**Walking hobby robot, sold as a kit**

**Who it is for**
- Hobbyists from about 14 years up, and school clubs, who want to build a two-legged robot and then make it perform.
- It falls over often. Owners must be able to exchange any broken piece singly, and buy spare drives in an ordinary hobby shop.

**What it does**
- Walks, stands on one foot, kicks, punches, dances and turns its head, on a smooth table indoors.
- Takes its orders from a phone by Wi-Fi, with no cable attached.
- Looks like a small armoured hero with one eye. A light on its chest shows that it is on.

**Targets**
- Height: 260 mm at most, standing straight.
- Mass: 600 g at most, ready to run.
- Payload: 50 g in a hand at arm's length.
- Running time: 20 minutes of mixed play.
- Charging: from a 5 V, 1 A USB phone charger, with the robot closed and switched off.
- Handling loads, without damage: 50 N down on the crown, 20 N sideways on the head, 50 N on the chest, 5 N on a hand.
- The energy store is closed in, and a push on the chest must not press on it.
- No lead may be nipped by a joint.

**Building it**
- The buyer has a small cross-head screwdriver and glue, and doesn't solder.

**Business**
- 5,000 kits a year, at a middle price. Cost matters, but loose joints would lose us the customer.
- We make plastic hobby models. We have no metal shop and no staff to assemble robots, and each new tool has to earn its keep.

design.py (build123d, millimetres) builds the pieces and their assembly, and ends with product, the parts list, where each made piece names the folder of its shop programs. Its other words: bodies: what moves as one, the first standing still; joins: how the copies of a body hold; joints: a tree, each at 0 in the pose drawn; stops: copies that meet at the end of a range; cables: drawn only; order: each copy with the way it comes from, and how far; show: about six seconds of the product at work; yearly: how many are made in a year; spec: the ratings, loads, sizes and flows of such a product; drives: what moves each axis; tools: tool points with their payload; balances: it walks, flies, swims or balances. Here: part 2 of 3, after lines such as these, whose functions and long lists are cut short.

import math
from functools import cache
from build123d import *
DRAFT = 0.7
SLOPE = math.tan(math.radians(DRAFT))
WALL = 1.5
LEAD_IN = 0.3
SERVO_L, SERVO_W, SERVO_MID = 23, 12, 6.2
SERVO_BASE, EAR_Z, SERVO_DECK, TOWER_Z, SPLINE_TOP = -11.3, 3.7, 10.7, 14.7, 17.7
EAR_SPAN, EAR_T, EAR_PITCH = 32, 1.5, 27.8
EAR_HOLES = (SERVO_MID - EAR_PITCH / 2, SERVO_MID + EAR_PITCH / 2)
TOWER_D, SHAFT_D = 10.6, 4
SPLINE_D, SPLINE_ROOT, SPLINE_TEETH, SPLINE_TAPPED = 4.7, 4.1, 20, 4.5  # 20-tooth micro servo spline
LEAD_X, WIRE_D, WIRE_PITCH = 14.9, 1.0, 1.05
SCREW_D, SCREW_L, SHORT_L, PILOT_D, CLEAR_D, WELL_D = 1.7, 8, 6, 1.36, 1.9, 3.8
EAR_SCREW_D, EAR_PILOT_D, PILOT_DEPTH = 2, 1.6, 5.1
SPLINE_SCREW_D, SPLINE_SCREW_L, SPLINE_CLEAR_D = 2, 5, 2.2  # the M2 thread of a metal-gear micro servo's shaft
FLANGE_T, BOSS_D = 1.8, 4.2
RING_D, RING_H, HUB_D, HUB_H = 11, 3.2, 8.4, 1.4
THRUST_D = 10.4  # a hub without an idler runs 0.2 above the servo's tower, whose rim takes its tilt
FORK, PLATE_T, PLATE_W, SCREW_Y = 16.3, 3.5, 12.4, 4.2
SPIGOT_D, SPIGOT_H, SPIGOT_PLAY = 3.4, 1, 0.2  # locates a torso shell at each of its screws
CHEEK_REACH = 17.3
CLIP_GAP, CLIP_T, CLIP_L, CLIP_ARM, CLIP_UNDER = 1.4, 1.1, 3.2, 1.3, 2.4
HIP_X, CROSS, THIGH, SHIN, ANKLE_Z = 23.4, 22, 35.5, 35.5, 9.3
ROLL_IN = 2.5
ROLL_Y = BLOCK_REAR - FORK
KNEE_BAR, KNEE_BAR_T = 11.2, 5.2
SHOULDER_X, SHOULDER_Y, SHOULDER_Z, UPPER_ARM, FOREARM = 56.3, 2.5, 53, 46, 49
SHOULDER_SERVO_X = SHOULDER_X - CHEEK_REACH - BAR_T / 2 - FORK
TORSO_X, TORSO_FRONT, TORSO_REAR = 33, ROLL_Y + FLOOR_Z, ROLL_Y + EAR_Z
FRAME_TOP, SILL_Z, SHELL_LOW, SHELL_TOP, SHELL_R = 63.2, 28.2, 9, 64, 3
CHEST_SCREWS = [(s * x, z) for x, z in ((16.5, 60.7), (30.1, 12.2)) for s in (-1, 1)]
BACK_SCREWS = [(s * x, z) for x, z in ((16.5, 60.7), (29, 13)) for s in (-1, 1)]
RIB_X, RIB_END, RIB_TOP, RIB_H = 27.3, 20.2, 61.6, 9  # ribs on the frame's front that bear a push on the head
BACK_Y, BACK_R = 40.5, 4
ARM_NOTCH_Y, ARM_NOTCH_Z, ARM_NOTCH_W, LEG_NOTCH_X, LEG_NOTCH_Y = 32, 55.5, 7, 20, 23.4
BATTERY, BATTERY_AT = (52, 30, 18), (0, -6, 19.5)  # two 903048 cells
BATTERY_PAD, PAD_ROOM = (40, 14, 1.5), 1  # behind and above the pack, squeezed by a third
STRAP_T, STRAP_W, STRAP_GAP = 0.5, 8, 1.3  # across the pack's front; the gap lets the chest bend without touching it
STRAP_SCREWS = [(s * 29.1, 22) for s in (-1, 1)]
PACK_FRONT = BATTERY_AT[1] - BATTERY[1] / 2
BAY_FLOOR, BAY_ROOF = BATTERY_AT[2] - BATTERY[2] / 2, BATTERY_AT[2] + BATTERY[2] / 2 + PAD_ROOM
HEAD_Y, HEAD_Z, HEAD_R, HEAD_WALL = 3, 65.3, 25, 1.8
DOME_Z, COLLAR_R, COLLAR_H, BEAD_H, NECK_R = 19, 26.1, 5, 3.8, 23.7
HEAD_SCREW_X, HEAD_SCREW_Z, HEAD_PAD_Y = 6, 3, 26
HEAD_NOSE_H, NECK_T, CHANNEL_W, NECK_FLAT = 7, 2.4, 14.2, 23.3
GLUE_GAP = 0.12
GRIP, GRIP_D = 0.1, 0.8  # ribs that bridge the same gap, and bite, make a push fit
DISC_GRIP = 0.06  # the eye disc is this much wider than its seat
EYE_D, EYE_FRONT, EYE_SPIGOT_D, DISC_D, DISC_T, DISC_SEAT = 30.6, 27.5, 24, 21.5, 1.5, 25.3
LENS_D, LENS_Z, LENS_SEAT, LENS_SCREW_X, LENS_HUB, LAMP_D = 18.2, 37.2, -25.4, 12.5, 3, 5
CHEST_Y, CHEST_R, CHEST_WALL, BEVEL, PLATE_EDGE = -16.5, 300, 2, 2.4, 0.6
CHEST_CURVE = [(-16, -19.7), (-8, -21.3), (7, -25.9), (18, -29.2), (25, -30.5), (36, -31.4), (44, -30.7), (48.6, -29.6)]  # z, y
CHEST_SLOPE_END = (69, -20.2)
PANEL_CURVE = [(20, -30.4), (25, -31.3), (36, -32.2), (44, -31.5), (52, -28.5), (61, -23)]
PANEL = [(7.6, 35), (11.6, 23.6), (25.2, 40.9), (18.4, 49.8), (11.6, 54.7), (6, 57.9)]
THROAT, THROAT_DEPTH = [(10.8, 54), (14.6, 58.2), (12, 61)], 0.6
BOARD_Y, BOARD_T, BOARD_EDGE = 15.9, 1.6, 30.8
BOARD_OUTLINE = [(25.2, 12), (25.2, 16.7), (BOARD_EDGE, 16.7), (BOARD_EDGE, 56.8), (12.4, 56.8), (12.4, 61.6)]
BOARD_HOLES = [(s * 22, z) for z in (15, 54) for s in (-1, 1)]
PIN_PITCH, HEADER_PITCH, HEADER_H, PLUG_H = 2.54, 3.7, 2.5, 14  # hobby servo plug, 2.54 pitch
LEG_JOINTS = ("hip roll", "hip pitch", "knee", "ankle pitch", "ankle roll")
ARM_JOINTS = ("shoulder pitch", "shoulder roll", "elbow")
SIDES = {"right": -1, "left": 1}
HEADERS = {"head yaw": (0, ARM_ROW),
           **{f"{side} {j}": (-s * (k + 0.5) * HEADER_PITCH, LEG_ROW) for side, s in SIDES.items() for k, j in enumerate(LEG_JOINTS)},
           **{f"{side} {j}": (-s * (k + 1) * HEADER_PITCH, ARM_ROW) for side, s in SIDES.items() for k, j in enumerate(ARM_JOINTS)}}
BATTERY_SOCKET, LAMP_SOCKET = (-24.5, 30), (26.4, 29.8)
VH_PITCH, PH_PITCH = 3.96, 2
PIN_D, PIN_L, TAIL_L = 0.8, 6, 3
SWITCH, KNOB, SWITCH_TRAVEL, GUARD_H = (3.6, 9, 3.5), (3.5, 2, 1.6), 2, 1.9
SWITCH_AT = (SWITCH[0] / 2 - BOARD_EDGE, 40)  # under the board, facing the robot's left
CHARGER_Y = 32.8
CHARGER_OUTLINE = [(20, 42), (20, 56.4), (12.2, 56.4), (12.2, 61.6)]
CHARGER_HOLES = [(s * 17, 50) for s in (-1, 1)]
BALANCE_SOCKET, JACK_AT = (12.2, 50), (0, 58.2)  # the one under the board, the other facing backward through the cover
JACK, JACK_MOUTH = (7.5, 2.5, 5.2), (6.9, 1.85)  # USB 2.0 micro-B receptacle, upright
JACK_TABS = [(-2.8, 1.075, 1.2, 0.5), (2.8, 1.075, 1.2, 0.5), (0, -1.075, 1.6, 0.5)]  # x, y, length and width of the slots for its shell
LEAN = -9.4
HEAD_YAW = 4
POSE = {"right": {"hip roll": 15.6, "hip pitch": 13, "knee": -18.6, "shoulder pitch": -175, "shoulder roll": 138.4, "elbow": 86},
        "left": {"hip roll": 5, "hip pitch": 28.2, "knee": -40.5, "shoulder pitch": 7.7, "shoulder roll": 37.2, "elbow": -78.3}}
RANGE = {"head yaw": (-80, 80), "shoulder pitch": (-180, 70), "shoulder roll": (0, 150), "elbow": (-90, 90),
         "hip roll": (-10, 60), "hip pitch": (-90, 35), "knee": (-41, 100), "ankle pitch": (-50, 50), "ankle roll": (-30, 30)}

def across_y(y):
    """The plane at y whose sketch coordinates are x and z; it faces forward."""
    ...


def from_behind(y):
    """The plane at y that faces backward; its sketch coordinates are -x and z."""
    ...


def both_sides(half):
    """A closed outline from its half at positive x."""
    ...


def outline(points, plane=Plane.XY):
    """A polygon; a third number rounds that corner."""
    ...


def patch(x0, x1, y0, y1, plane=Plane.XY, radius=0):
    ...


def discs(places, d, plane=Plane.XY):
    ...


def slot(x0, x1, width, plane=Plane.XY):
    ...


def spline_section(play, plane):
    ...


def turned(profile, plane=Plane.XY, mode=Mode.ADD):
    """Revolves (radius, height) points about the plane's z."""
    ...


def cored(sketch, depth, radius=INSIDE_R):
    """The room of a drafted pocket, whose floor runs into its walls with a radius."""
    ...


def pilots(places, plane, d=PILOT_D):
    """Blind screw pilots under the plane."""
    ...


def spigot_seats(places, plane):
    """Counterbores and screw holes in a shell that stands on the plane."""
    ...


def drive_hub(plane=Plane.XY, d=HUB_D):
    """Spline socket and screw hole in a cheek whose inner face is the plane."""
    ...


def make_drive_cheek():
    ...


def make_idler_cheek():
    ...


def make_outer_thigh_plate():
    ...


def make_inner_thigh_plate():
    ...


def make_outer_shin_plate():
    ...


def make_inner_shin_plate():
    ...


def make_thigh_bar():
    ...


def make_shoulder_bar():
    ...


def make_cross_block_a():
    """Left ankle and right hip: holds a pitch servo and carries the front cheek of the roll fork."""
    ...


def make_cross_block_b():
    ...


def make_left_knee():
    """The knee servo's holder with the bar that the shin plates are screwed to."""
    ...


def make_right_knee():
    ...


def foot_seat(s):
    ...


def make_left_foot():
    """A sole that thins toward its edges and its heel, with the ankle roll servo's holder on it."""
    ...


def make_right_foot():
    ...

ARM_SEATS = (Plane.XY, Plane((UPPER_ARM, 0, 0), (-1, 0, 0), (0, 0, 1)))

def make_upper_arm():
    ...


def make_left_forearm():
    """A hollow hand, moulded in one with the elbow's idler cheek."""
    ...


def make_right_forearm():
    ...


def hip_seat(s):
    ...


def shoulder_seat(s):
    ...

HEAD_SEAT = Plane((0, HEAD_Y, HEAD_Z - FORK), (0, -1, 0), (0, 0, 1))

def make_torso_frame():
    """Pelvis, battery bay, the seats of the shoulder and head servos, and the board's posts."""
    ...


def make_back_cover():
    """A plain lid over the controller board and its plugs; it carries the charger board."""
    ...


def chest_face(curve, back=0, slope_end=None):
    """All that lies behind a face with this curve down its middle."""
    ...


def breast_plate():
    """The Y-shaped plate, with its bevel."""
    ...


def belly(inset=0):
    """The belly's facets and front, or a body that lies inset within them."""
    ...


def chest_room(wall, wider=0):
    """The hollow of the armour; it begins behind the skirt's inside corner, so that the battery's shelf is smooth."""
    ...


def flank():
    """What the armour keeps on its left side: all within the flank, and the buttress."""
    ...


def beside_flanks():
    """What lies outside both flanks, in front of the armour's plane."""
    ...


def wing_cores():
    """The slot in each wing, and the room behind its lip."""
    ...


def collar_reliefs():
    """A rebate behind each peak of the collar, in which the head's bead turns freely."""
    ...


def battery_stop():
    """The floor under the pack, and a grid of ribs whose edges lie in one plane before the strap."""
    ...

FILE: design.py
@cache
def make_chest():
    base, back, skirt = across_y(CHEST_Y), across_y(TORSO_FRONT), TORSO_FRONT - CHEST_Y
    with BuildPart() as chest:
        add(breast_plate())
        with BuildPart(mode=Mode.SUBTRACT):
            extrude(outline(both_sides(THROAT), across_y(-30)), -8, taper=2)
            add(chest_face(CHEST_CURVE, THROAT_DEPTH, CHEST_SLOPE_END), mode=Mode.SUBTRACT)
        with BuildPart():
            extrude(outline(both_sides(PANEL), across_y(-23)), 11, taper=2)
            add(chest_face(PANEL_CURVE), mode=Mode.INTERSECT)
        add(belly())
        add(beside_flanks(), mode=Mode.SUBTRACT)
        with BuildPart():  # the flanks run on behind the armour's plane
            extrude(patch(0, 2 * TORSO_X, SHELL_LOW + SHELL_R + 0.2, SHELL_TOP, base), -skirt)
            add(flank(), mode=Mode.INTERSECT)
            mirror(about=Plane.YZ)
        add(wing_cores(), mode=Mode.SUBTRACT)
        add(collar_reliefs(), mode=Mode.SUBTRACT)
        extrude(patch(-TORSO_X, TORSO_X, SHELL_LOW, SHELL_TOP, base, SHELL_R), -skirt, taper=DRAFT)
        (x1, z1), z2, x, top = CHEST_SCREWS[1], CHEST_SCREWS[3][1], TORSO_X - WALL + 0.1, SHELL_TOP - WALL
        hollow = [(27.1, BAY_FLOOR - 0.2, 0.9), (27.1, z2 + 3.1, 2.4), (x, z2 + 3.1, 1), (x, top, WALL), (x1 + 3, top, 0.9),
                  (x1 + 3, z1 - 3.1, 2.8), (x1 - 3.1, z1 - 3.1, 2.8), (x1 - 3.1, SHELL_TOP + 2)]
        add(cored(outline(both_sides(hollow), back), skirt - WALL), mode=Mode.SUBTRACT)
        extrude(patch(-13.1, 13.1, z1 - 6, SHELL_TOP + 1, base), -2 * WALL, mode=Mode.SUBTRACT)  # the neck
        with BuildPart(mode=Mode.SUBTRACT):
            add(chest_room(CHEST_WALL))
            add(battery_stop(), mode=Mode.SUBTRACT)
        extrude(discs(CHEST_SCREWS, WELL_D + 0.2, across_y(-28)), -28 - TORSO_FRONT + WALL + SPIGOT_H, taper=DRAFT, mode=Mode.SUBTRACT)
        extrude(discs(CHEST_SCREWS[2:], WELL_D + 1.2, across_y(-28)), -28 - CHEST_Y + 0.3, taper=DRAFT, mode=Mode.SUBTRACT)
        spigot_seats(CHEST_SCREWS, back)
        lens = Plane((0, LENS_SEAT, LENS_Z), (1, 0, 0), (0, -1, 0))
        r = LENS_D / 2 + 0.1
        turned([(0, 4), (r + 1.2, 4), (r + 1.2, 5), (r + 1, 7.1, 0.3), (0, 7.1)], lens)
        turned([(0, 0), (r + LEAD_IN, 0), (r, 4.3), (r, 8), (0, 8)], lens, Mode.SUBTRACT)
        bosses = [(s * LENS_SCREW_X, 0) for s in (-1, 1)]
        extrude(discs(bosses, BOSS_D, lens.offset(5)), -5, taper=DRAFT)
        pilots(bosses, lens.reverse())
    return chest.part


def make_chest_lens():
    r, rim, top, grip = LENS_D / 2, 6.8, 8.6, LAMP_D / 2 + GLUE_GAP
    with BuildPart() as lens:
        with BuildSketch(Plane.XZ):
            with BuildLine():
                Polyline((0, top - WALL), (grip - 0.2, top - WALL), (grip, 2.2), (grip + 0.07, LEAD_IN - LENS_HUB), (grip + 0.15, -LENS_HUB), (3.8, -LENS_HUB), (4, top - 1.8),
                         (r - 1.6, rim - 0.9), (r - 1.4, -WALL), (r + 1.4, -WALL), (r + 1.4, 0), (r, 0), (r - 0.1, rim))
                TangentArc((0, top), (r - 0.1, rim), tangent=(1, 0))
                Line((0, top), (0, top - WALL))
            make_face()
        revolve(axis=Axis.Z)
        with BuildSketch():
            SlotCenterToCenter(2 * LENS_SCREW_X, 5)
            Circle(r, mode=Mode.SUBTRACT)
            with Locations((-LENS_SCREW_X, 0), (LENS_SCREW_X, 0)):
                Circle(CLEAR_D / 2, mode=Mode.SUBTRACT)
        extrude(amount=-WALL)
        with BuildSketch(Plane.XY.offset(top - 1.4)):
            with PolarLocations(5.6, 10):
                Rectangle(3, 1)
        extrude(amount=1.3, taper=5)
        turned([(2.6, top - 0.6), (3.8, top - 0.6), (3.6, top + 0.2), (2.8, top + 0.2)])
    return lens.part


# Head: origin on the yaw axis, in the underside

def head_skin(inset=0):
    """The dome and the bead round its rim, solid."""
    r = HEAD_R - inset
    with BuildPart() as skin:
        with BuildSketch(Plane.XZ):
            with BuildLine():
                if inset:
                    Polyline((0, DOME_Z + r), (0, 0), (r + 0.25, 0), (r, DOME_Z))
                else:
                    Polyline((0, DOME_Z + r), (0, 0), (COLLAR_R, 0), (COLLAR_R - 0.03, BEAD_H / 2))
                    TangentArc((COLLAR_R - 0.03, BEAD_H / 2), (r + 0.2, BEAD_H), tangent=(-0.03, BEAD_H / 2))
                    Line((r + 0.2, BEAD_H), (r, DOME_Z))
                RadiusArc((r, DOME_Z), (0, DOME_Z + r), -r)
            make_face()
        revolve(axis=Axis.Z)
    return skin.part.rotate(Axis.Z, 90)


EYE = Plane((0, 0, DOME_Z), (1, 0, 0), (0, -1, 0))
HEAD_SCREWS = [(s * HEAD_SCREW_X, HEAD_SCREW_Z) for s in (-1, 1)]


def make_head_dome():
    with BuildPart() as dome:
        add(head_skin())
        pads = across_y(HEAD_PAD_Y)
        extrude(discs(HEAD_SCREWS, 4.6, pads.offset(3)), -3, taper=1)
        add(head_skin(HEAD_WALL), mode=Mode.SUBTRACT)
        turned([(0, 0), (NECK_R + 0.25 + LEAD_IN, 0), (NECK_R + 0.25, LEAD_IN), (NECK_R + 0.15, COLLAR_H + 0.4), (0, COLLAR_H + 0.4)], mode=Mode.SUBTRACT)
        extrude(discs(HEAD_SCREWS, CLEAR_D, pads), 5, mode=Mode.SUBTRACT)
        extrude(discs([(0, 0)], EYE_SPIGOT_D + 2 * GLUE_GAP, EYE), COLLAR_R, mode=Mode.SUBTRACT)
    return dome.part


def make_neck_plate():
    # carries the dome on the head servo
    h, r = COLLAR_H + 0.4, NECK_R
    with BuildPart() as plate:
        with BuildSketch(Plane.XY):
            with Locations(*[(x, r - 4) for x, _ in HEAD_SCREWS]):
                RectangleRounded(BOSS_D, 8, 1)
        extrude(amount=h, taper=DRAFT)
        turned([(0, 0), (r - 0.5, 0), (r - 0.5, h), (0, h)], mode=Mode.INTERSECT)
        turned([(0, 0), (r + 0.1, 0), (r, h - LEAD_IN), (r - LEAD_IN, h), (r - 1.3, h), (r - 1.4, NECK_T, 0.5), (HUB_D / 2 + 0.2, NECK_T, 0.5), (HUB_D / 2, PLATE_T), (0, PLATE_T)])
        split(bisect_by=Plane((NECK_FLAT, 0, 0), z_dir=(1, 0, SLOPE)), keep=Keep.BOTTOM)  # keeps the gate's stub clear of the dome
        drive_hub(d=THRUST_D)
        extrude(discs(HEAD_SCREWS, PILOT_D + 0.15, across_y(HEAD_PAD_Y)), SCREW_L + 0.6, taper=DRAFT, mode=Mode.SUBTRACT)
    return plate.part


def grip_ribs(tips, top, length):
    """Six small ribs round a push fit, from the height top down; their tips stand at this radius."""
    with BuildSketch(Plane.XY.offset(top)) as ribs:
        with PolarLocations(tips - GRIP_D / 2, 6):
            Circle(GRIP_D / 2)
    extrude(ribs.sketch, -length, taper=DRAFT)


def make_eye_rim():
    r, spigot, seat = EYE_D / 2, EYE_SPIGOT_D / 2, (DISC_D - DISC_GRIP) / 2
    with BuildPart() as rim:
        turned([(spigot - 0.5, 17), (r - 1.4, 17), (r, EYE_FRONT - 0.4), (r - 0.3, EYE_FRONT), (spigot - 0.5, EYE_FRONT)])
        add(EYE.to_local_coords(head_skin()), mode=Mode.SUBTRACT)
        turned([(spigot - LEAD_IN, 20), (spigot - 0.06, 20 + LEAD_IN), (spigot, DISC_SEAT), (spigot, EYE_FRONT), (seat + LEAD_IN, EYE_FRONT), (seat, EYE_FRONT - LEAD_IN), (seat, DISC_SEAT),
                (seat - 1.6, DISC_SEAT), (seat - 1.6, DISC_SEAT - 1.2), (spigot - 1.35, DISC_SEAT - 1.2), (spigot - 1.25, 20)])
        grip_ribs(spigot + GLUE_GAP + GRIP, DISC_SEAT, 5)
    return rim.part


def make_eye_disc():
    r = DISC_D / 2
    with BuildPart() as disc:
        turned([(0, 0), (r - LEAD_IN, 0), (r, LEAD_IN), (r, DISC_T), (0, DISC_T)])
    return disc.part


def make_controller_board():
    with BuildPart() as board:
        extrude(outline(both_sides([(*p, 1) for p in BOARD_OUTLINE])), BOARD_T)
        extrude(discs(BOARD_HOLES, 2.2), BOARD_T, mode=Mode.SUBTRACT)
        rows = [(BATTERY_SOCKET, 0, 2, VH_PITCH, 1.7), (LAMP_SOCKET, 0, 2, PH_PITCH, 0.75), *[(at, 90, 3, PIN_PITCH, 1) for at in HEADERS.values()]]
        for at, turn, count, pitch, d in rows:
            extrude(Pos(*at) * Rot(Z=turn) * discs(pin_places(count, pitch), d), BOARD_T, mode=Mode.SUBTRACT)
    return board.part


def make_charger_board():
    with BuildPart() as board:
        extrude(outline(both_sides([(*p, 1) for p in CHARGER_OUTLINE])), BOARD_T)
        extrude(discs(CHARGER_HOLES, 2.2), BOARD_T, mode=Mode.SUBTRACT)
        extrude(Pos(*BALANCE_SOCKET) * Rot(Z=90) * discs(pin_places(*BALANCE_CONNECTOR[:2]), 0.75), BOARD_T, mode=Mode.SUBTRACT)
        for x, y, length, width in JACK_TABS:
            extrude(Pos(*JACK_AT) * Pos(x, y) * slot(-length / 2, length / 2, width), BOARD_T, mode=Mode.SUBTRACT)
    return board.part


# Bought pieces

def make_servo_case():
    x0, x1, y = SERVO_MID - SERVO_L / 2, SERVO_MID + SERVO_L / 2, SERVO_W / 2
    with BuildPart() as case:
        extrude(patch(x0, x1, -y, y, Plane.XY.offset(SERVO_BASE), 0.8), SERVO_DECK - 0.8 - SERVO_BASE)
        extrude(patch(SERVO_MID - EAR_SPAN / 2, SERVO_MID + EAR_SPAN / 2, 0.2 - y, y - 0.2, Plane.XY.offset(EAR_Z), 2), EAR_T)
        extrude(discs([(x, 0) for x in EAR_HOLES], EAR_SCREW_D + 0.1, Plane.XY.offset(EAR_Z)), EAR_T, mode=Mode.SUBTRACT)
        deck = Plane.XY.offset(SERVO_DECK - 0.8)
        extrude(patch(9.4, x1, -y, y, deck, 0.8), 0.8, taper=30)
        turned([(0, 0), (TOWER_D / 2 - 0.1, 0), (TOWER_D / 2 - 0.1, TOWER_Z - SERVO_DECK + 0.8, 0.6), (0, TOWER_Z - SERVO_DECK + 0.8)], deck)
        extrude(slot(0, 8.4, 4.6, deck), 3.8)
        extrude(discs([(13.4, 0)], 3, Plane.XY.offset(SERVO_DECK)), -0.5, mode=Mode.SUBTRACT)
        extrude(discs([(0, 0)], SHAFT_D + 0.06, Plane.XY.offset(TOWER_Z)), -4, mode=Mode.SUBTRACT)
    return case.part


def make_servo_output():
    with BuildPart() as output:
        extrude(discs([(0, 0)], SHAFT_D, Plane.XY.offset(TOWER_Z + 0.05)), -4)
        extrude(spline_section(0, Plane.XY.offset(SPLINE_TOP)), TOWER_Z + 0.05 - SPLINE_TOP)
        extrude(discs([(0, 0)], SPLINE_SCREW_D, Plane.XY.offset(SPLINE_TOP)), -SPLINE_TAPPED, mode=Mode.SUBTRACT)
    return output.part


def make_screw(d, length, head_d, head_h, point):
    """Pan head with a cross recess."""
    tip = [(0, -length), (0.09 * d, -length), (d / 2, 0.8 * d - length)] if point else [(0, -length), (0.38 * d, -length), (d / 2, 0.12 * d - length)]
    with BuildPart() as screw:
        turned([*tip, (d / 2, 0), (head_d / 2, 0), (head_d / 2, 0.57 * head_h), (0.34 * head_d, head_h), (0, head_h)])
        with BuildSketch(Plane.XY.offset(head_h)):
            Rectangle(0.55 * head_d, 0.14 * head_d)
            Rectangle(0.14 * head_d, 0.55 * head_d)
        extrude(amount=-0.6 * head_h, mode=Mode.SUBTRACT)
    return screw.part


def make_battery():
    with BuildPart() as battery:
        Box(*BATTERY)
        fillet(battery.edges().filter_by(Axis.X), 2)
    return battery.part


def make_battery_pad():
    with BuildPart() as pad:
        Box(*BATTERY_PAD, align=(Align.CENTER, Align.CENTER, Align.MIN))
    return pad.part


def make_battery_strap():
    """Lies across the pack's front, with a foot on each of the frame's two bosses."""
    x, foot, (screw_x, z) = BATTERY[0] / 2 + 0.1, TORSO_FRONT - RIB_H, STRAP_SCREWS[1]
    half = [(x, PACK_FRONT), (x, foot), (screw_x + 2, foot), (screw_x + 2, foot - STRAP_T), (x + STRAP_T, foot - STRAP_T), (x + STRAP_T, PACK_FRONT - STRAP_T)]
    with BuildPart() as strap:
        extrude(outline(both_sides(half), Plane.XY.offset(z)), STRAP_W / 2, both=True)
        extrude(discs(STRAP_SCREWS, CLEAR_D, across_y(foot)), STRAP_T, mode=Mode.SUBTRACT)
    return strap.part


def make_lamp():
    r = LAMP_D / 2
    with BuildPart() as lamp:
        turned([(0, 0), (r + 0.4, 0), (r + 0.4, 1), (r, 1), (r, 8.6, r - 0.1), (0, 8.6)])
        extrude(patch(-1.5, 1.5, -0.25, 0.25), -4)
    return lamp.part


def pin_places(count, pitch):
    return [((k - (count - 1) / 2) * pitch, 0) for k in range(count)]


def pins(count, pitch, d, top):
    """A row of pins, with their tails through the board."""
    extrude(discs(pin_places(count, pitch), d, Plane.XY.offset(-TAIL_L)), TAIL_L + top)


def make_servo_header():
    """Its wall has two ribs, which only the plug's bevelled side passes."""
    x, y = 1.5 * PIN_PITCH + 0.1, PIN_PITCH / 2
    with BuildPart() as header:
        extrude(patch(-x, x, -y, y + 0.8), HEADER_H)
        extrude(outline(both_sides([(x - 0.6, y + 0.1), (x, y - 0.5), (x, y + 0.8)])), HEADER_H + 7)
        pins(3, PIN_PITCH, PIN_D, HEADER_H + PIN_L)
    return header.part


def make_servo_plug():
    x, y = 1.5 * PIN_PITCH + 0.1, PIN_PITCH / 2
    with BuildPart() as plug:
        extrude(outline([(-x, -y), (x, -y), (x, y - 0.7), (x - 0.7, y), (0.7 - x, y), (-x, y - 0.7)]), PLUG_H)
        extrude(discs(pin_places(3, PIN_PITCH), PIN_D - 0.02), PLUG_H, mode=Mode.SUBTRACT)
        extrude(discs(pin_places(3, PIN_PITCH), 1.6, Plane.XY.offset(PIN_L - 0.5)), PLUG_H, mode=Mode.SUBTRACT)
    return plug.part


def make_socket(poles, pitch, width, depth, height):
    """A shrouded socket with a keyway."""
    with BuildPart() as socket:
        extrude(patch(-width / 2, width / 2, -depth / 2, depth / 2), height)
        extrude(plug_section(width, depth, 0.05, Plane.XY.offset(2)), height, mode=Mode.SUBTRACT)
        pins(poles, pitch, pitch / 4, height - 1)
    return socket.part


def plug_section(width, depth, play, plane):
    x, y = width / 2 - 0.6 + play, depth / 2 - 0.6 + play
    return outline([(-x, -y), (x, -y), (x, y), (0.6 + play, y), (0.6 + play, y + 0.6), (-0.6 - play, y + 0.6), (-0.6 - play, y), (-x, y)], plane)


def make_plug(poles, pitch, width, depth, height):
    with BuildPart() as plug:
        extrude(plug_section(width, depth, 0, Plane.XY.offset(2)), height)
        extrude(discs(pin_places(poles, pitch), pitch / 4 - 0.02), height, mode=Mode.SUBTRACT)
        extrude(discs(pin_places(poles, pitch), 0.6 * pitch, Plane.XY.offset(height - 1.5)), height, mode=Mode.SUBTRACT)
    return plug.part


BATTERY_CONNECTOR, BALANCE_CONNECTOR, LAMP_CONNECTOR = (2, VH_PITCH, 8.6, 7, 10), (4, PH_PITCH, 10, 4.5, 6), (2, PH_PITCH, 6, 4.5, 6)  # JST VH, PH and PH


def make_switch_case():
    """Lies on the board, with its knob toward +x."""
    (depth, length, height), run = SWITCH, SWITCH_TRAVEL / 2
    front = Plane.YZ.offset(depth / 2)
    with BuildPart() as case:
        extrude(patch(-depth / 2, depth / 2, -length / 2, length / 2), height)
        extrude(patch(-2.8 - run, 2.8 + run, 0.5, height - 0.5, front.offset(-0.45)), -2.1, mode=Mode.SUBTRACT)
        extrude(patch(-KNOB[1] / 2 - run, KNOB[1] / 2 + run, (height - KNOB[2]) / 2 - 0.05, (height + KNOB[2]) / 2 + 0.05, front), -0.5, mode=Mode.SUBTRACT)
    return case.part


def make_switch_slider():
    (depth, _, height), (length, width, thick) = SWITCH, KNOB
    inner = Plane.YZ.offset(depth / 2 - 0.5)
    with BuildPart() as slider:
        extrude(patch(-2.6, 2.6, 0.55, height - 0.55, inner), -2)
        extrude(patch(-width / 2, width / 2, (height - thick) / 2, (height + thick) / 2, inner), length + 0.5)
    return slider.part


def make_charge_jack():
    """Stands on the board, with its mouth up and its shell's tabs through it."""
    (width, depth, height), (wide, high) = JACK, JACK_MOUTH
    top, x, y = Plane.XY.offset(height), wide / 2, high / 2
    with BuildPart() as jack:
        extrude(patch(-width / 2, width / 2, -depth / 2, depth / 2, radius=0.4), height)
        extrude(outline(both_sides([(x - 0.75, -y), (x, 0.75 - y), (x, y)]), top), -3.5, mode=Mode.SUBTRACT)
        extrude(patch(-2.5, 2.5, y - 0.9, y - 0.3, top.offset(-0.8)), -2.7)
        for u, v, length, _ in JACK_TABS:
            extrude(patch(u - length / 2 + 0.2, u + length / 2 - 0.2, v - 0.125, v + 0.125), -BOARD_T)
    return jack.part



def leg_frames(torso, s, pose):
    hip = torso * Pos(s * HIP_X, 0, 0) * Rot(Y=-s * pose["hip roll"]) * Pos(s * ROLL_IN, 0, -CROSS)
    thigh = hip * Rot(X=pose["hip pitch"])
    shin = thigh * Pos(0, 0, -THIGH) * Rot(X=pose["knee"])
    low = shin * Pos(0, 0, -SHIN)
    up = Plane(low).to_local_coords(low.position + Vector(0, 0, 1))
    pose["ankle pitch"] = math.degrees(math.atan2(-up.Y, up.Z))
    pose["ankle roll"] = -s * math.degrees(math.asin(up.X))
    ankle = low * Rot(X=pose["ankle pitch"])
    foot = ankle * Pos(-s * ROLL_IN, 0, -CROSS) * Rot(Y=-s * pose["ankle roll"]) * Pos(0, 0, -ANKLE_Z)
    return {"hip": hip, "thigh": thigh, "shin": shin, "ankle": ankle, "foot": foot}


def arm_frames(torso, s, pose):
    shoulder = torso * Pos(s * SHOULDER_X, SHOULDER_Y, SHOULDER_Z) * Rot(X=pose["shoulder pitch"])
    upper = shoulder * Rot(Y=-s * pose["shoulder roll"])
    return {"shoulder": shoulder, "upper arm": upper, "forearm": upper * Pos(0, 0, -UPPER_ARM) * Rot(Y=-s * pose["elbow"])}


def sole_heights(tilt):
    return [leg_frames(Rot(X=LEAN) * Rot(Y=tilt), s, POSE[side])["foot"].position.Z for side, s in SIDES.items()]


TILT = 0
for _ in range(6):
    right_sole, left_sole = sole_heights(TILT)
    TILT -= math.degrees((right_sole - left_sole) / (4 * HIP_X))
FRAMES = {"torso": Pos(0, 0, -min(sole_heights(TILT))) * Rot(X=LEAN) * Rot(Y=TILT)}
FRAMES["head"] = FRAMES["torso"] * Pos(0, HEAD_Y, HEAD_Z) * Rot(Z=HEAD_YAW)
FRAMES["switch"] = FRAMES["torso"]
for side, s in SIDES.items():
    links = {**leg_frames(FRAMES["torso"], s, POSE[side]), **arm_frames(FRAMES["torso"], s, POSE[side])}
    FRAMES.update({f"{side} {link}": at for link, at in links.items()})


# Copies, joints and the order of assembly

PLACES, BODIES, JOINTS, DRIVES, JOINS, ORDER = {}, {body: [] for body in FRAMES}, [], [], [], []
STALL, RATED, SPEED = 0.2, 0.1, 600  # N m and degrees a second at 5.5 V; a servo bears about half its stall torque for long


def frame(origin, x_dir, z_dir):
    return Plane(origin, x_dir, z_dir).location


def copy(piece, body, at=Location()):
    """Puts a copy of the piece on a link, at a place in that link's frame."""
    PLACES.setdefault(piece, []).append(FRAMES[body] * at)
    BODIES[body].append(f"{piece}-{len(PLACES[piece])}")
    return BODIES[body][-1]


def point(body, at):
    return [round(v, 4) for v in (FRAMES[body] * at).position]


def way(body, at, sign=1):
    return [round(sign * v, 6) for v in Plane(FRAMES[body] * at).z_dir]


def put(copies, body, at, travel, sign=1):
    return {"put": copies, "from": way(body, at, sign), "travel": travel}


def group(name, steps):
    ORDER.append({"group": name, "steps": steps})
    return ["@" + name]


def screws(piece, body, at, places):
    return put([copy(piece, body, at * Pos(*p)) for p in places], body, at, 12)


def servo(name, body, seat, driven, socket, angle, sign=1):
    """The steps that screw a servo into its seat; its output turns with the socket on the driven link."""
    unit = [copy("Servo case", body, seat), copy("Servo output", driven, socket)]
    low, high = RANGE.get(name) or RANGE[name.split(maxsplit=1)[1]]
    JOINTS.append({"name": name, "type": "hinge", "at": point(body, seat), "axis": way(body, seat, sign), "range": [round(low - angle, 1), round(high - angle, 1)]})
    DRIVES.append({"joint": name, "by": unit, "rated": RATED, "peak": STALL, "speed": SPEED, "brake": False})
    screw = "Bright ear screw" if body.endswith("upper arm") else "Black ear screw"
    return [put(unit, body, seat, 30), screws(screw, body, seat, [(x, 0, EAR_Z + EAR_T) for x in EAR_HOLES])]


def hangs(parent, child):
    JOINTS[-1].update({"on": parent, "moves": child})


def plate(piece, body, at):
    """A plate on the +z side of a fork's frame."""
    return put([copy(piece, body, at * Pos(0, 0, FORK))], body, at, 15)


def plate_screws(piece, body, at, x):
    return screws(piece, body, at, [(x, s * SCREW_Y, FORK + PLATE_T) for s in (-1, 1)])


def spline_screws(body, at, places=(0,)):
    return screws("Spline screw", body, at, [(x, 0, FORK + PLATE_T) for x in places])


def drive_cheek(body, at):
    return [plate("Drive cheek", body, at), plate_screws("Black screw", body, at, CHEEK_REACH), spline_screws(body, at)]


def build_leg(side, s):
    hip, thigh, shin, ankle, foot = (f"{side} {link}" for link in ("hip", "thigh", "shin", "ankle", "foot"))
    pose, out, over = POSE[side], (s, 0, 0), Rot(X=180)
    block_seat, knee_seat = frame((0, 0, 0), (0, 1, 0), out), frame((0, 0, 0), (0, -1, 0), out)
    thigh_fork, shin_fork = frame((0, 0, 0), (0, 0, -1), out), frame((0, 0, -SHIN), (0, 0, 1), out)
    hip_fork, ankle_fork = (frame((-s * ROLL_IN, ROLL_Y, z * CROSS), (0, 0, -z), (0, 1, 0)) for z in (1, -1))
    hip_block, ankle_block = ("Cross block A", "Cross block B")[::-s]

    in_pelvis = servo(f"{side} hip roll", "torso", hip_seat(s).location, hip, hip_fork, pose["hip roll"], -s)
    hangs("torso", hip)
    hip_unit = group(hip, [{"put": [copy(hip_block, hip, block_seat)]}, *servo(f"{side} hip pitch", hip, block_seat, thigh, thigh_fork, pose["hip pitch"], s)])
    hangs(hip, thigh)
    knee_unit = group(f"{side} knee", [{"put": [copy(f"{side.title()} knee", shin, knee_seat)]}, *servo(f"{side} knee", shin, knee_seat, thigh, thigh_fork * Pos(THIGH, 0, 0), pose["knee"], s)])
    hangs(thigh, shin)
    ankle_unit = group(ankle, [{"put": [copy(ankle_block, ankle, block_seat)]}, *servo(f"{side} ankle pitch", ankle, block_seat, shin, shin_fork, pose["ankle pitch"], s)])
    hangs(shin, ankle)
    foot_unit = group(foot, [{"put": [copy(f"{side.title()} foot", foot)]}, *servo(f"{side} ankle roll", foot, foot_seat(s).location, ankle, ankle_fork, pose["ankle roll"], -s)])
    hangs(ankle, foot)
    leg = group(f"{side} leg", [
        {"put": ankle_unit}, put(foot_unit, ankle, ankle_fork, 65), *drive_cheek(ankle, ankle_fork),
        plate("Inner shin plate", shin, shin_fork * over), put(knee_unit, shin, shin_fork, 45), plate_screws("Bright screw", shin, shin_fork * over, SHIN - KNEE_BAR),
        plate("Outer shin plate", shin, shin_fork), plate_screws("Black screw", shin, shin_fork, SHIN - KNEE_BAR), spline_screws(shin, shin_fork),
        plate("Inner thigh plate", thigh, thigh_fork * over), put([copy("Thigh bar", thigh, thigh_fork * Pos(THIGH / 2, 0, 0))], thigh, thigh_fork, 45),
        plate_screws("Black screw", thigh, thigh_fork * over, THIGH / 2), put(hip_unit, thigh, thigh_fork, 45),
        plate("Outer thigh plate", thigh, thigh_fork), plate_screws("Black screw", thigh, thigh_fork, THIGH / 2), spline_screws(thigh, thigh_fork, (0, THIGH))])
    return in_pelvis, [put(leg, hip, hip_fork, 90, -1), *drive_cheek(hip, hip_fork)]


def build_arm(side, s):
    shoulder, upper, forearm = (f"{side} {link}" for link in ("shoulder", "upper arm", "forearm"))
    pose, forward = POSE[side], (0, -1, 0)
    bar = frame((s * (SHOULDER_SERVO_X - SHOULDER_X), 0, 0), (0, 1, 0), (s, 0, 0))
    shoulder_fork, down = frame((0, 0, 0), (-s, 0, 0), forward), frame((0, 0, 0), (0, 0, -1), forward)
    holder = down if s > 0 else down * ARM_SEATS[1].location

    in_torso = servo(f"{side} shoulder pitch", "torso", shoulder_seat(s).location, shoulder, bar, pose["shoulder pitch"], s)
    hangs("torso", shoulder)
    steps = [{"put": [copy("Upper arm", upper, holder)]}, *servo(f"{side} shoulder roll", upper, down, shoulder, shoulder_fork, pose["shoulder roll"], s)]
    hangs(shoulder, upper)
    steps += servo(f"{side} elbow", upper, down * ARM_SEATS[1].location, forearm, down, pose["elbow"], s)
    hangs(upper, forearm)
    arm = group(f"{side} arm", [*steps, put([copy(f"{side.title()} forearm", forearm, down)], forearm, down, 45, -1), *drive_cheek(forearm, down)])
    return in_torso, [plate("Shoulder bar", shoulder, bar), spline_screws(shoulder, bar),
                      plate("Idler cheek", shoulder, shoulder_fork * Rot(X=180)), plate_screws("Bright screw", shoulder, shoulder_fork * Rot(X=180), CHEEK_REACH),
                      put(arm, shoulder, shoulder_fork, 60), *drive_cheek(shoulder, shoulder_fork)]


FORWARD, BACKWARD = across_y(0).location, across_y(0).location * Rot(Y=180)
BOARD, CHARGER = from_behind(BOARD_Y).location, from_behind(CHARGER_Y).location
LENS = frame((0, LENS_SEAT, LENS_Z), (1, 0, 0), (0, -1, 0))
LAMP = LENS * Pos(0, 0, -LENS_HUB - 1)


def on_board(x, y, turn=0):
    return BOARD * Pos(x, y, BOARD_T) * Rot(Z=turn)


def under_board(x, y):
    return BOARD * Pos(x, y, 0) * Rot(Y=180)


def build_cover():
    """The back cover with the charger board in it, which the pack's balance lead is plugged into."""
    under = CHARGER * Pos(*BALANCE_SOCKET) * Rot(Y=180) * Rot(Z=90)
    board, jack = copy("Charger board", "torso", CHARGER), copy("Charge jack", "torso", CHARGER * Pos(*JACK_AT, BOARD_T))
    socket, plug = copy("Balance socket", "torso", under), copy("Balance plug", "torso", under)
    JOINS.extend([[jack, board, "solder"], [socket, board, "solder"], [plug, socket, "press"]])
    charger = group("charger", [{"put": [board]}, put([jack], "torso", BACKWARD, 10), put([socket], "torso", FORWARD, 10)])
    return group("cover", [{"put": [copy("Back cover", "torso")]}, put(charger, "torso", FORWARD, 35),
                           {**screws("Short screw", "torso", FORWARD, [(x, z, -CHARGER_Y) for x, z in CHARGER_HOLES]), "travel": 30}, put([plug], "torso", FORWARD, 25)])


def build_back():
    """The steps that fit the board with the frame's plugs, and those that plug limbs and lamp and close the back."""
    board = copy("Controller board", "torso", BOARD)
    headers = [copy("Servo header", "torso", on_board(*at, 90)) for at in HEADERS.values()]
    plugs = [copy("Servo plug", "torso", on_board(*at, 90) * Pos(0, 0, HEADER_H)) for at in HEADERS.values()]
    for kind, at in (("Battery", on_board(*BATTERY_SOCKET)), ("Lamp", on_board(*LAMP_SOCKET))):
        headers.append(copy(f"{kind} socket", "torso", at))
        plugs.append(copy(f"{kind} plug", "torso", at))
    late = [plug for plug, joint in zip(plugs, HEADERS) if not joint.endswith(("head yaw", "shoulder pitch", "hip roll"))] + plugs[-1:]
    switch = [copy("Switch case", "torso", under_board(*SWITCH_AT)), copy("Switch slider", "switch", under_board(*SWITCH_AT) * Pos(0, SWITCH_TRAVEL / 2, 0))]
    JOINS.extend([part, board, "solder"] for part in (*headers, switch[0]))
    JOINS.extend([plug, header, "press"] for plug, header in zip(plugs, headers))  # sprung contacts grip square pins, and pull off by hand
    JOINTS.append({"name": "power switch", "type": "slide", "on": "torso", "moves": "switch", "at": point("torso", under_board(*SWITCH_AT)),
                   "axis": way("torso", Location()), "range": [-SWITCH_TRAVEL, 0], "holds_by": switch})
    controller = group("controller", [{"put": [board]}, put(headers, "torso", BACKWARD, 10), put(switch, "torso", FORWARD, 10)])
    fitted = [put(controller, "torso", BACKWARD, 20), screws("Short screw", "torso", BOARD, [(*at, BOARD_T) for at in BOARD_HOLES]),
              put([plug for plug in plugs if plug not in late], "torso", BACKWARD, 25)]
    cover = put(build_cover(), "torso", BACKWARD, 40)
    wells = screws("Short screw", "torso", BACKWARD, [(x, z, TORSO_REAR + SPIGOT_H + WALL) for x, z in BACK_SCREWS])
    return fitted, [put(late, "torso", BACKWARD, 25), cover, {**wells, "travel": 40}]


def build_chest():
    """The steps that strap the battery into its bay, and those that shut it in."""
    lens, lamp = copy("Chest lens", "torso", LENS), copy("Lamp", "torso", LAMP)
    JOINS.append([lamp, lens, "glue"])  # neutral silicone, which doesn't craze PC
    chest = group("chest", [{"put": [copy("Chest", "torso")]}, put([lens], "torso", BACKWARD, 35),
                            screws("Short screw", "torso", LENS * Rot(X=180), [(s * LENS_SCREW_X, 0, WALL) for s in (-1, 1)]), put([lamp], "torso", BACKWARD, 30)])
    wells = screws("Short screw", "torso", FORWARD, [(x, z, WALL + SPIGOT_H - TORSO_FRONT) for x, z in CHEST_SCREWS])
    pack = Pos(*BATTERY_AT)
    battery = copy("Battery", "torso", pack)
    faces = [pack * BACKWARD * Pos(0, 0, BATTERY[1] / 2), pack * Pos(0, (BATTERY[1] - BATTERY_PAD[1]) / 2 - 2, BATTERY[2] / 2)]
    pads = [copy("Battery pad", "torso", face) for face in faces]
    JOINS.extend([pad, battery, "glue"] for pad in pads)
    padded = group("battery", [{"put": [battery]}, *[put([pad], "torso", face, 10) for pad, face in zip(pads, faces)]])
    strap = [put([copy("Battery strap", "torso")], "torso", FORWARD, 30),
             screws("Short screw", "torso", FORWARD, [(*at, RIB_H + STRAP_T - TORSO_FRONT) for at in STRAP_SCREWS])]
    return [put(padded, "torso", FORWARD, 45), *strap], [put(chest, "torso", FORWARD, 45), {**wells, "travel": 35}]

def build_head():
    neck = Pos(0, 0, -FORK)
    in_torso = servo("head yaw", "torso", HEAD_SEAT.location, "head", neck, HEAD_YAW)
    hangs("torso", "head")
    dome, rim, disc = copy("Head dome", "head"), copy("Eye rim", "head", EYE.location), copy("Eye disc", "head", EYE.location * Pos(0, 0, DISC_SEAT))
    JOINS.extend([[rim, dome, "press"], [disc, rim, "press"]])
    head = group("head", [{"put": [dome]}, put([rim], "head", FORWARD, 15), put([disc], "head", FORWARD, 10)])
    return in_torso, [plate("Neck plate", "head", neck), spline_screws("head", neck), put(head, "head", neck, 20),
                      screws("Black screw", "head", BACKWARD, [(x, z, HEAD_PAD_Y) for x, z in HEAD_SCREWS])]


main_steps = [{"put": [copy("Torso frame", "torso")]}]
limbs = [*[build(side, s) for build in (build_leg, build_arm) for side, s in SIDES.items()], build_head()]
main_steps += [step for servo_steps, rest in limbs[:-1] for step in servo_steps]
(battery_steps, chest_steps), (board_steps, cover_steps) = build_chest(), build_back()
# The battery's plug goes back through the head servo's pocket while that is still empty.
main_steps += [*battery_steps, *limbs[-1][0], *board_steps]
# The robot now has power: each servo is plugged in and driven to its centre before a link goes on its spline.
main_steps += [step for servo_steps, rest in limbs[:-1] for step in rest]
main_steps += [*chest_steps, *cover_steps, *limbs[-1][1]]
ORDER += main_steps

# Leads. A route lists stations (link, place). Where the lead is held, a station adds the way its cores lie side by side, and its heading.

UP, DOWN, AHEAD, BACK, OUT, IN = (0, 0, 1), (0, 0, -1), (0, -1, 0), (0, 1, 0), (1, 0, 0), (-1, 0, 0)
CORES = {1: "#f6c21c plastic", 0: "#d8283a plastic", -1: "#6b4038 plastic"}  # signal, rail, ground
SENSE = {1.5: "black plastic", 0.5: "white plastic", -0.5: "#3060c0 plastic", -1.5: "#d8283a plastic"}  # ground, thermistor, middle tap, plus
SENSE_D = 0.8
PAIR = {-0.5: "#d8283a plastic", 0.5: "black plastic"}
CLIP_X, CLIP_Y = FORK + (PLATE_T - CLIP_UNDER) / 2, PLATE_W / 2 + CLIP_GAP / 2
PLUG_TOP, SOCKET_FLOOR = BOARD_Y + BOARD_T + HEADER_H + PLUG_H, BOARD_Y + BOARD_T + 2
LOOM_Y, PLUG_SPREAD = BACK_Y - WALL - 1.2, PIN_PITCH / WIRE_PITCH


def wires(route, s=1, cores=CORES, pitch=WIRE_PITCH, d=WIRE_D):
    """The cores of one flat lead, mirrored for the right side; it twists evenly between the stations that hold it."""
    def turned_by(link, v):
        return (FRAMES[link] * Pos(s * v[0], v[1], v[2])).position - FRAMES[link].position

    def swung(v, axis, degrees):
        return v.rotate(Axis((0, 0, 0), axis), degrees) if axis.length > 1e-6 else v

    middle = [FRAMES[link].position + turned_by(link, at) for link, at, *_ in route]
    chords = [(b - a).normalized() for a, b in zip(middle, middle[1:])]
    headings = [(turned_by(link, held[1]) if held else chords[i - 1] + chords[i]).normalized() for i, (link, _, *held) in enumerate(route)]
    across, last = [turned_by(route[0][0], route[0][2])], 0
    for i, (link, _, *held) in enumerate(route[1:], 1):
        before, now = headings[i - 1], headings[i]
        carried = swung(across[-1] - before * across[-1].dot(before), before.cross(now), before.get_angle(now)).normalized()
        across.append(turned_by(link, held[0]) if held else carried)
        if held:
            twist = math.degrees(math.atan2(carried.cross(across[i]).dot(now), carried.dot(across[i])))
            across[last + 1:i] = [swung(across[j], headings[j], twist * (j - last) / (i - last)) for j in range(last + 1, i)]
            last = i
    return [{"d": d, "finish": finish,
             "through": [[link, [round(v, 2) for v in at + side * (k * pitch)], [round(v, 3) for v in heading]] for (link, *_), at, side, heading in zip(route, middle, across, headings)]}
            for k, finish in cores.items()]


def free(link, *places):
    return [(link, at) for at in places]


def at_plug(joint):
    x, z = HEADERS[joint]
    return [("torso", (abs(x), y, z), (0, 0, PLUG_SPREAD), AHEAD) for y in (PLUG_TOP, PLUG_TOP - PLUG_H + PIN_L)]


def at_socket(place, connector, across):
    return [("torso", (abs(place[0]), SOCKET_FLOOR + connector[-1] - depth, place[1]), across, AHEAD) for depth in (0, 3)]


def into_plug(joint, across=1, heading=UP):
    x, z = HEADERS[joint]
    return [("torso", (abs(x), LOOM_Y - 0.5, z - 5.4 * heading[2]), (across, 0, 0), heading), *at_plug(joint)]


def under_plugs(joint, across=1):
    """Back along the cover's floor, and up into a leg's plug."""
    x = abs(HEADERS[joint][0])
    return [*[("torso", (x, y, 11.4), (across, 0, 0), BACK) for y in (LEG_NOTCH_Y + 0.6, PLUG_TOP + 0.2)], *into_plug(joint, across)]


def from_pelvis(joint, across=1):
    """In a slack bight behind the hip roll servos, through the back cover's notch, to the joint's plug."""
    x = abs(HEADERS[joint][0])
    y = 30 + 1.4 * (round(x / HEADER_PITCH - 0.5) % 2)
    return [("torso", (1.8 + 0.65 * x, y, -4), (across, 0, 0), UP), ("torso", (1.2 + 0.75 * x, 26.4, 3), (across, 0, 0), (0.1, -1, 0.5)),
            ("torso", (0.6 + 0.9 * x, 20.4, 8), (across, 0, 0), UP), *under_plugs(joint, across)]


def behind_knee(side, x, across):
    """Through the shin's rear clips, and to the thigh's upper one in a bight inside the fork, clear of the corners that close in a squat."""
    shin, thigh = f"{side} shin", f"{side} thigh"
    return [clipped(shin, x, 1, across)[0], (shin, (x * CLIP_X, CLIP_Y, -15.8), across, UP), (shin, (x * 15.6, 10.6, -12.6), across, (x * -0.5, 1, 0.3)),
            *free(shin, (x * 10.6, 15.6, -11.2)), *free(thigh, (x * 7, 13.6, -23.6)), (thigh, (x * 13, 8, -17.6), across, (x, -0.6, 1.2)),
            (thigh, (x * CLIP_X, CLIP_Y, -10.6), across, UP), clipped(thigh, x, 1, across)[1]]


def clipped(link, x, y, across):
    low, high = (-29, -14.6) if link.endswith("shin") else (-28.5, -7)
    return [(link, (x * CLIP_X, y * CLIP_Y, z), across, UP) for z in (low, high)]


def leg_leads(side, s):
    """The outer plates' clips are at the front on the left leg and at the rear on the right leg."""
    hip, thigh, shin, ankle, foot = (f"{side} {link}" for link in ("hip", "thigh", "shin", "ankle", "foot"))
    base_y = ROLL_Y + SERVO_BASE
    if s > 0:
        ankle_roll = [(foot, (LEAD_X, base_y, 7), UP, AHEAD), *free(foot, (18, -9, 6), (23, -7.4, 7), (22.4, -5.4, 13.5), (17.8, -6.8, 21.5), (17.2, -7.4, 31)), *clipped(shin, 1, -1, IN),
                      *free(shin, (18.4, -9, -8.8), (22.8, -10, -8.4), (26, -8, -12.4), (25.8, -4, -14.8), (23.6, -1.8, -11), (20.6, -6, -4.6)), *clipped(thigh, 1, -1, IN),
                      *free(thigh, (17.6, -7.7, 1.5), (16.8, -1.5, 8.6)), *free(hip, (12, 11, 10.5), (-2, 18.6, 10.6), (-12.4, 23, 12.4))]
        knee_loop = [*free(shin, (-16, -15.6, -3), (-17.8, -16.6, -8.6), (-19, -13, -12), (-19.4, -9.2, -7.6)), *clipped(thigh, -1, -1, IN),
                     *free(thigh, (-17, -7.7, 1.5), (-17.4, -1.5, 8.4)), *free(hip, (-18.5, 11, 9))]
    else:
        ankle_roll = [(foot, (LEAD_X, base_y, 7), DOWN, AHEAD), *free(foot, (19.5, -8.8, 5.6), (25, -3, 7), (29.6, 6, 13.4), (25, 9, 20)), *free(shin, (18.2, 9.5, -42)),
                      *behind_knee(side, 1, OUT), *free(thigh, (17.3, 9, 0)), *free(hip, (14.5, 13, 8), (0, 18.6, 10.6), (-13, 22, 10.6))]
        knee_loop = [*free(shin, (-15.6, -15.6, -3.4), (-17.4, -14, -10), (-19, -8.8, -9.4), (-18.2, -7.8, -1.8)), *clipped(thigh, -1, -1, IN),
                     *free(thigh, (-20, -7, -1.6), (-26, -4.6, 3), (-25, 0, 7.6)), *free(hip, (-20, 11, 9))]
    ankle_pitch = [(ankle, (SERVO_BASE, LEAD_X, -1), DOWN, IN), *free(ankle, (-17.6, 16.4, 1.8), (-23.6, 15.6, 2.4), (-25, 12, -2), (-20.6, 8.4, -3)),
                   *behind_knee(side, -1, IN), *free(thigh, (-17, 9.5, 0)), *free(hip, (-16, 18, 3), (-15.5, 32, 4.5))]
    knee = [(shin, (SERVO_BASE, -LEAD_X, -1), UP, IN), *knee_loop]
    hip_pitch = [(hip, (SERVO_BASE, LEAD_X, -1), UP, IN), *free(hip, (-17.5, 18.5, -1.5), (-20.5, 22, 4.5))]
    lane = HEADER_PITCH / 2
    hip_roll = [("torso", (HIP_X - LEAD_X, base_y, 1), UP, AHEAD), ("torso", (5.2, -9.4, 2.8), UP, (-1, 0, 0.3)), ("torso", (lane, TORSO_FRONT, 4.7), UP, BACK), ("torso", (lane, 3, 5.4)),
                ("torso", (lane, 10.6, 6.4), OUT, BACK), ("torso", (lane, 17.6, 8.8), OUT, (0, 1, 0.8))]
    routes = [ankle_roll + from_pelvis(f"{side} ankle roll", -s), ankle_pitch + from_pelvis(f"{side} ankle pitch", -1), knee + from_pelvis(f"{side} knee", -1),
              hip_pitch + from_pelvis(f"{side} hip pitch"), hip_roll + under_plugs(f"{side} hip roll")]
    return [wire for route in routes for wire in wires(route, s)]


def from_notch(joint, lane):
    """In at the back cover's side, and down past the charger board to the joint's plug."""
    x, y = abs(HEADERS[joint][0]), ARM_NOTCH_Y - 3.3 + 1.3 * lane
    return [("torso", (TORSO_X - 0.8, y, ARM_NOTCH_Z), DOWN, IN), *free("torso", (23, y - 0.4, 53), (19 + lane, y - 0.4, 44), (x + 2.4, 32 + lane, 38.6)), *into_plug(joint, 1, DOWN)]


def round_board(lane):
    """Up in front of the board in one of two lanes, and over its top corner."""
    x = 26.1 + 3.3 * lane
    return [("torso", (10 + 3.4 * lane, 13.4, 44.4 - 1.8 * lane), (0.6, 0, -0.8), (0.8, 0.3, 0.6)), *free("torso", (20.6 + 1.6 * lane, 14.4, 48.8 - 3 * lane)),
            ("torso", (x, 13.8, 55.2), OUT, UP), ("torso", (x, 17, 58.4), OUT, BACK), ("torso", (x - 0.6, 22.6, 54), OUT, (-0.3, 0.5, -1))]


def across_board(joint):
    x = abs(HEADERS[joint][0])
    return [*free("torso", (21, 25.6, 45), (x + 3, 31.4, 39.4)), *into_plug(joint, 1, DOWN)]


def arm_leads(side, s):
    upper = f"{side} upper arm"
    near, far = ((upper, (0, -SERVO_BASE, -z), OUT, BACK) for z in (LEAD_X, UPPER_ARM - LEAD_X))
    if s > 0:
        roll = [near, *free("torso", (63, 22, 40.6), (55, 21, 33), (49, 8, 27.6), (44, 0.6, 29), (39, 4, 34.6), (38, 17, 39.6), (38.6, 30.4, 47), (38, 32.4, 53.4))]
        elbow = [far, *free("torso", (72.6, 24, 28.4), (62, 34, 14), (50, 38, 6), (42.6, 34, 19), (42.6, 27, 41), (40.6, 26.6, 50), (37.6, 28.4, 54.6))]
    else:
        roll = [near, *free("torso", (63, -14, 38.4), (53.6, -14.6, 34.2), (44, -11, 37), (39, -4.6, 36.6), (38.6, 3, 34.8), (38, 17, 39.6), (38.6, 30.4, 47), (38, 32.4, 53.4))]
        elbow = [far, *free("torso", (72.6, -12.8, 29.6), (62, -14.6, 29.8), (53, -11.6, 27), (50, -6, 24.8), (50, 0, 25.4), (48.6, 14, 26), (45, 27, 27), (42.6, 27, 41), (40.6, 26.6, 50), (37.6, 28.4, 54.6))]
    pitch = [("torso", (SHOULDER_SERVO_X + SERVO_BASE, SHOULDER_Y, SHOULDER_Z - LEAD_X - 0.8), BACK, (-1, 0, -0.5)), *free("torso", (4.6, 5.4, 35), (4, 10.2, 38.4)),
             *round_board(0), *across_board(f"{side} shoulder pitch")]
    routes = [pitch, roll + from_notch(f"{side} shoulder roll", 1), elbow + from_notch(f"{side} elbow", 0)]
    return [wire for route in routes for wire in wires(route, s)]


def over_leads(twin):
    """A pair's way from the frame's front window, up in front of the board and over the flat leads at its top corner."""
    return [("torso", (13.6, TORSO_FRONT, 33.4), twin, BACK), ("torso", (13.6, 7, 33.4), twin, BACK), ("torso", (15.6, 12.5, 39), twin, (0.5, 0, 1)), *free("torso", (23, 12.5, 46.4)),
            ("torso", (27.4, 12.5, 55), twin, UP), ("torso", (27.4, 17.9, 60.4), twin, BACK), ("torso", (27, 29.4, 60.2), twin, BACK), ("torso", (26.4, 35, 54.4), twin, DOWN)]


PACK_TOP = BATTERY_AT[2] + BATTERY[2] / 2
TWIN_BATTERY, TWIN_LAMP, QUAD = (1.9 / VH_PITCH, 0, 0), (WIRE_PITCH / PH_PITCH, 0, 0), (0, 0, PH_PITCH / SENSE_D)  # cores lie together, and part at the plug
head_lead = [("torso", (0, HEAD_Y - LEAD_X, HEAD_Z - FORK + SERVO_BASE), OUT, DOWN), ("torso", (0.6, -7, 33), OUT, BACK), *free("torso", (5, 3, 32.8), (8.6, 10.2, 35.4)),
             *round_board(1), *across_board("head yaw")]
battery_lead = [("torso", (13.6, -17, PACK_TOP), TWIN_BATTERY, (0, 0.2, 1)), *over_leads(TWIN_BATTERY),
                ("torso", (-BATTERY_SOCKET[0], 35, 35.6), (0.8, 0, 0), DOWN), *at_socket(BATTERY_SOCKET, BATTERY_CONNECTOR, OUT)]
balance_lead = [("torso", (8.6, -17, PACK_TOP), OUT, (0, 0.2, 1)), ("torso", (8.6, -10, 32.8), OUT, BACK), *free("torso", (8.6, 3, 32.8), (9, 10.2, 35.4)), *round_board(1),
                *[("torso", (x, 22, 42), DOWN, IN) for x in (17, -2)], ("torso", (-6, 22, 46), IN, UP), ("torso", (-2, 22, BALANCE_SOCKET[1]), UP, OUT),
                ("torso", (BALANCE_SOCKET[0] - 6, 22, BALANCE_SOCKET[1]), (0, 0, 1.6), OUT),
                *[("torso", (BALANCE_SOCKET[0], CHARGER_Y - 2 - BALANCE_CONNECTOR[-1] + depth, BALANCE_SOCKET[1]), QUAD, BACK) for depth in (0, 3)]]
lamp_lead = [("torso", (0, LENS_SEAT + LENS_HUB + 5, LENS_Z), OUT, BACK), *free("torso", (8.6, -10.6, 35)), *over_leads(TWIN_LAMP),
             *free("torso", (LAMP_SOCKET[0], 32, 36)), *at_socket(LAMP_SOCKET, LAMP_CONNECTOR, OUT)]

# Battery: 7.4 V, 15 A, through a 10 A fuse and a P-channel transistor whose gate the slide switch works; that cuts all drives.
# Charging: the charger board takes 5 V, 1 A from its USB socket into a BQ25887, which feeds the pack by the four-core balance lead, ends at 4.2 V a cell,
# balances the cells by the middle tap, and stops when the pack's thermistor is too hot or cold. It keeps the socket dead, and refuses more than 6.4 V.
# A red lamp on that board, fed by the socket alone, shows through a vent while it charges.
# Legs: 5.5 V, 8 A from the TPS568230, of which ten stalled servos take 6.4 A. Arms and head: 5.5 V, 5 A from the TPS565208, 4.5 A stalled.
# All of them stalled take 10 A of the battery, by 20 AWG leads. Logic: 3.3 V, 0.5 A from the AMS1117, on the arms' rail.
# Behind each supply an INA3221 measures the servos' current, and a transistor cuts them off when it stays near stall; logic and lamp are fed ahead of that.
# Each servo holds its own H-bridge and potentiometer and has a three-core lead to its header: the 16 of the limbs take their
# pulses from the PCA9685, the head's from GPIO12 of the ESP-12F. The chest lamp takes 10 mA of the arms' rail by a two-core lead.
# Every lead has slack for its joints' whole ranges. Those from inside the frame are laid over the top corners before the board is screwed on;
# the lamp's too, and the chest hangs on it until the arms are on. The balance lead lies in a loop between the boards, so that it is plugged with the cover off.
CABLES = [*[wire for side, s in SIDES.items() for leads in (leg_leads, arm_leads) for wire in leads(side, s)], *wires(head_lead),
          *wires(battery_lead, 1, PAIR, -VH_PITCH, 1.8), *wires(balance_lead, -1, SENSE, SENSE_D, SENSE_D), *wires(lamp_lead, -1, PAIR, -PH_PITCH)]



def limb(side, joints, *angles):
    return {f"{side} {joint}": round(angle - POSE[side][joint], 1) for joint, angle in zip(joints, angles or [POSE[side][j] for j in joints])}


def arms(right=(), left=()):
    return {**limb("right", ARM_JOINTS, *right), **limb("left", ARM_JOINTS, *left)}


def legs(lean, *both):
    """From the torso's lean to the left, and each leg's hip roll, hip pitch and knee; the ankles keep the soles level."""
    values = {}
    for (side, s), (roll, pitch, knee) in zip(SIDES.items(), both):
        values.update(limb(side, LEG_JOINTS, roll, pitch, knee, -pitch - knee, s * lean - roll))
    return values


SPREAD, CHEER = arms((-175, 90, 0), (7, 90, 0)), arms((-175, 70, -70), (7, 110, 70))
REACH, ACROSS, PUNCH, FORE, AFT = (-80, 85, 0), (-130, 0, -70), (-90, 0, 0), (-60, 20, 0), (60, 20, 0)
SWAY, STANDING, BESIDE, EVEN = 15, (8, -27.5, 73.5), (-4, -6.5, 24), (1.5, -14, 36.5)
LIFTED, KNEE_UP, KICK = (-3, -32, 78), (-3, -60, 97), (-3, -76, 58)
SHOW = [{"light": True, "seconds": 0.2},
        {"move": {**legs(-1, (13.5, -4, 0), (6.5, -2, 0)), **SPREAD, "head yaw": -55}, "seconds": 0.5},
        {"move": legs(3, (12.5, -8, 8), (7.5, -23, 45)), "seconds": 0.3},
        {"move": {**legs(13.5, (15, -8.5, 12), (5.5, -47, 96)), **arms(ACROSS, REACH), "head yaw": 45}, "seconds": 0.7},
        {"move": legs(SWAY, (1, -36, 75), (8, -31.5, 80)), "seconds": 0.6},
        {"move": {**legs(SWAY, KNEE_UP, STANDING), **arms(PUNCH, REACH), "head yaw": 0}, "seconds": 0.4},
        {"move": {**legs(SWAY, LIFTED, STANDING), **arms(ACROSS, REACH)}, "seconds": 0.4},
        {"move": legs(SWAY, BESIDE, STANDING), "seconds": 0.4},
        {"move": {**legs(0, EVEN, EVEN), **arms((-100, 35, -30), (-100, 35, -30))}, "seconds": 0.5},
        {"move": {**legs(-SWAY, STANDING, BESIDE), **arms(REACH, ACROSS), "head yaw": -55}, "seconds": 0.6},
        {"move": legs(-SWAY, STANDING, LIFTED), "seconds": 0.4},
        {"move": {**legs(-SWAY, STANDING, KICK), **arms(REACH, PUNCH), "head yaw": 0}, "seconds": 0.5},
        {"move": {**legs(-SWAY, STANDING, LIFTED), **arms(REACH, ACROSS)}, "seconds": 0.5},
        {"move": legs(-SWAY, STANDING, BESIDE), "seconds": 0.4},
        {"move": {**legs(0, EVEN, EVEN), **arms(AFT, FORE)}, "seconds": 0.7},
        {"move": arms(FORE, AFT), "seconds": 0.6},
        {"move": CHEER, "seconds": 0.6},
        {"move": {**arms(), **limb("right", ["hip pitch"], EVEN[1] - LEAN), **limb("left", ["hip pitch"], EVEN[1] - LEAN)}, "seconds": 0.5}]


def copies(piece, shape):
    return [at * shape for at in PLACES[piece]]


if __name__ == "__main__":
    ear_screw = make_screw(EAR_SCREW_D, SHORT_L, 3.8, 1.66, True)
    plate_screw = make_screw(SCREW_D, SCREW_L, 3.2, 1.4, True)
    assembly = Compound(children=[
        *copies("Torso frame", make_torso_frame()),  # Torso frame
        *copies("Back cover", make_back_cover()),  # Back cover
        *copies("Chest", make_chest()),  # Chest
        *copies("Chest lens", make_chest_lens()),  # Chest lens
        *copies("Neck plate", make_neck_plate()),  # Neck plate
        *copies("Head dome", make_head_dome()),  # Head dome
        *copies("Eye rim", make_eye_rim()),  # Eye rim
        *copies("Eye disc", make_eye_disc()),  # Eye disc
        *copies("Shoulder bar", make_shoulder_bar()),  # Shoulder bar
        *copies("Drive cheek", make_drive_cheek()),  # Drive cheek
        *copies("Idler cheek", make_idler_cheek()),  # Idler cheek
        *copies("Upper arm", make_upper_arm()),  # Upper arm
        *copies("Left forearm", make_left_forearm()),  # Left forearm
        *copies("Right forearm", make_right_forearm()),  # Right forearm
        *copies("Cross block A", make_cross_block_a()),  # Cross block A
        *copies("Cross block B", make_cross_block_b()),  # Cross block B
        *copies("Outer thigh plate", make_outer_thigh_plate()),  # Outer thigh plate
        *copies("Inner thigh plate", make_inner_thigh_plate()),  # Inner thigh plate
        *copies("Thigh bar", make_thigh_bar()),  # Thigh bar
        *copies("Left knee", make_left_knee()),  # Left knee
        *copies("Right knee", make_right_knee()),  # Right knee
        *copies("Outer shin plate", make_outer_shin_plate()),  # Outer shin plate
        *copies("Inner shin plate", make_inner_shin_plate()),  # Inner shin plate
        *copies("Left foot", make_left_foot()),  # Left foot
        *copies("Right foot", make_right_foot()),  # Right foot
        *copies("Controller board", make_controller_board()),  # Controller board
        *copies("Charger board", make_charger_board()),  # Charger board
        *copies("Servo case", make_servo_case()),  # Servo case
        *copies("Servo output", make_servo_output()),  # Servo output
        *copies("Servo header", make_servo_header()),  # Servo header
        *copies("Servo plug", make_servo_plug()),  # Servo plug
        *copies("Battery", make_battery()),  # Battery
        *copies("Battery pad", make_battery_pad()),  # Battery pad
        *copies("Battery strap", make_battery_strap()),  # Battery strap
        *copies("Battery socket", make_socket(*BATTERY_CONNECTOR)),  # Battery socket
        *copies("Battery plug", make_plug(*BATTERY_CONNECTOR)),  # Battery plug
        *copies("Balance socket", make_socket(*BALANCE_CONNECTOR)),  # Balance socket
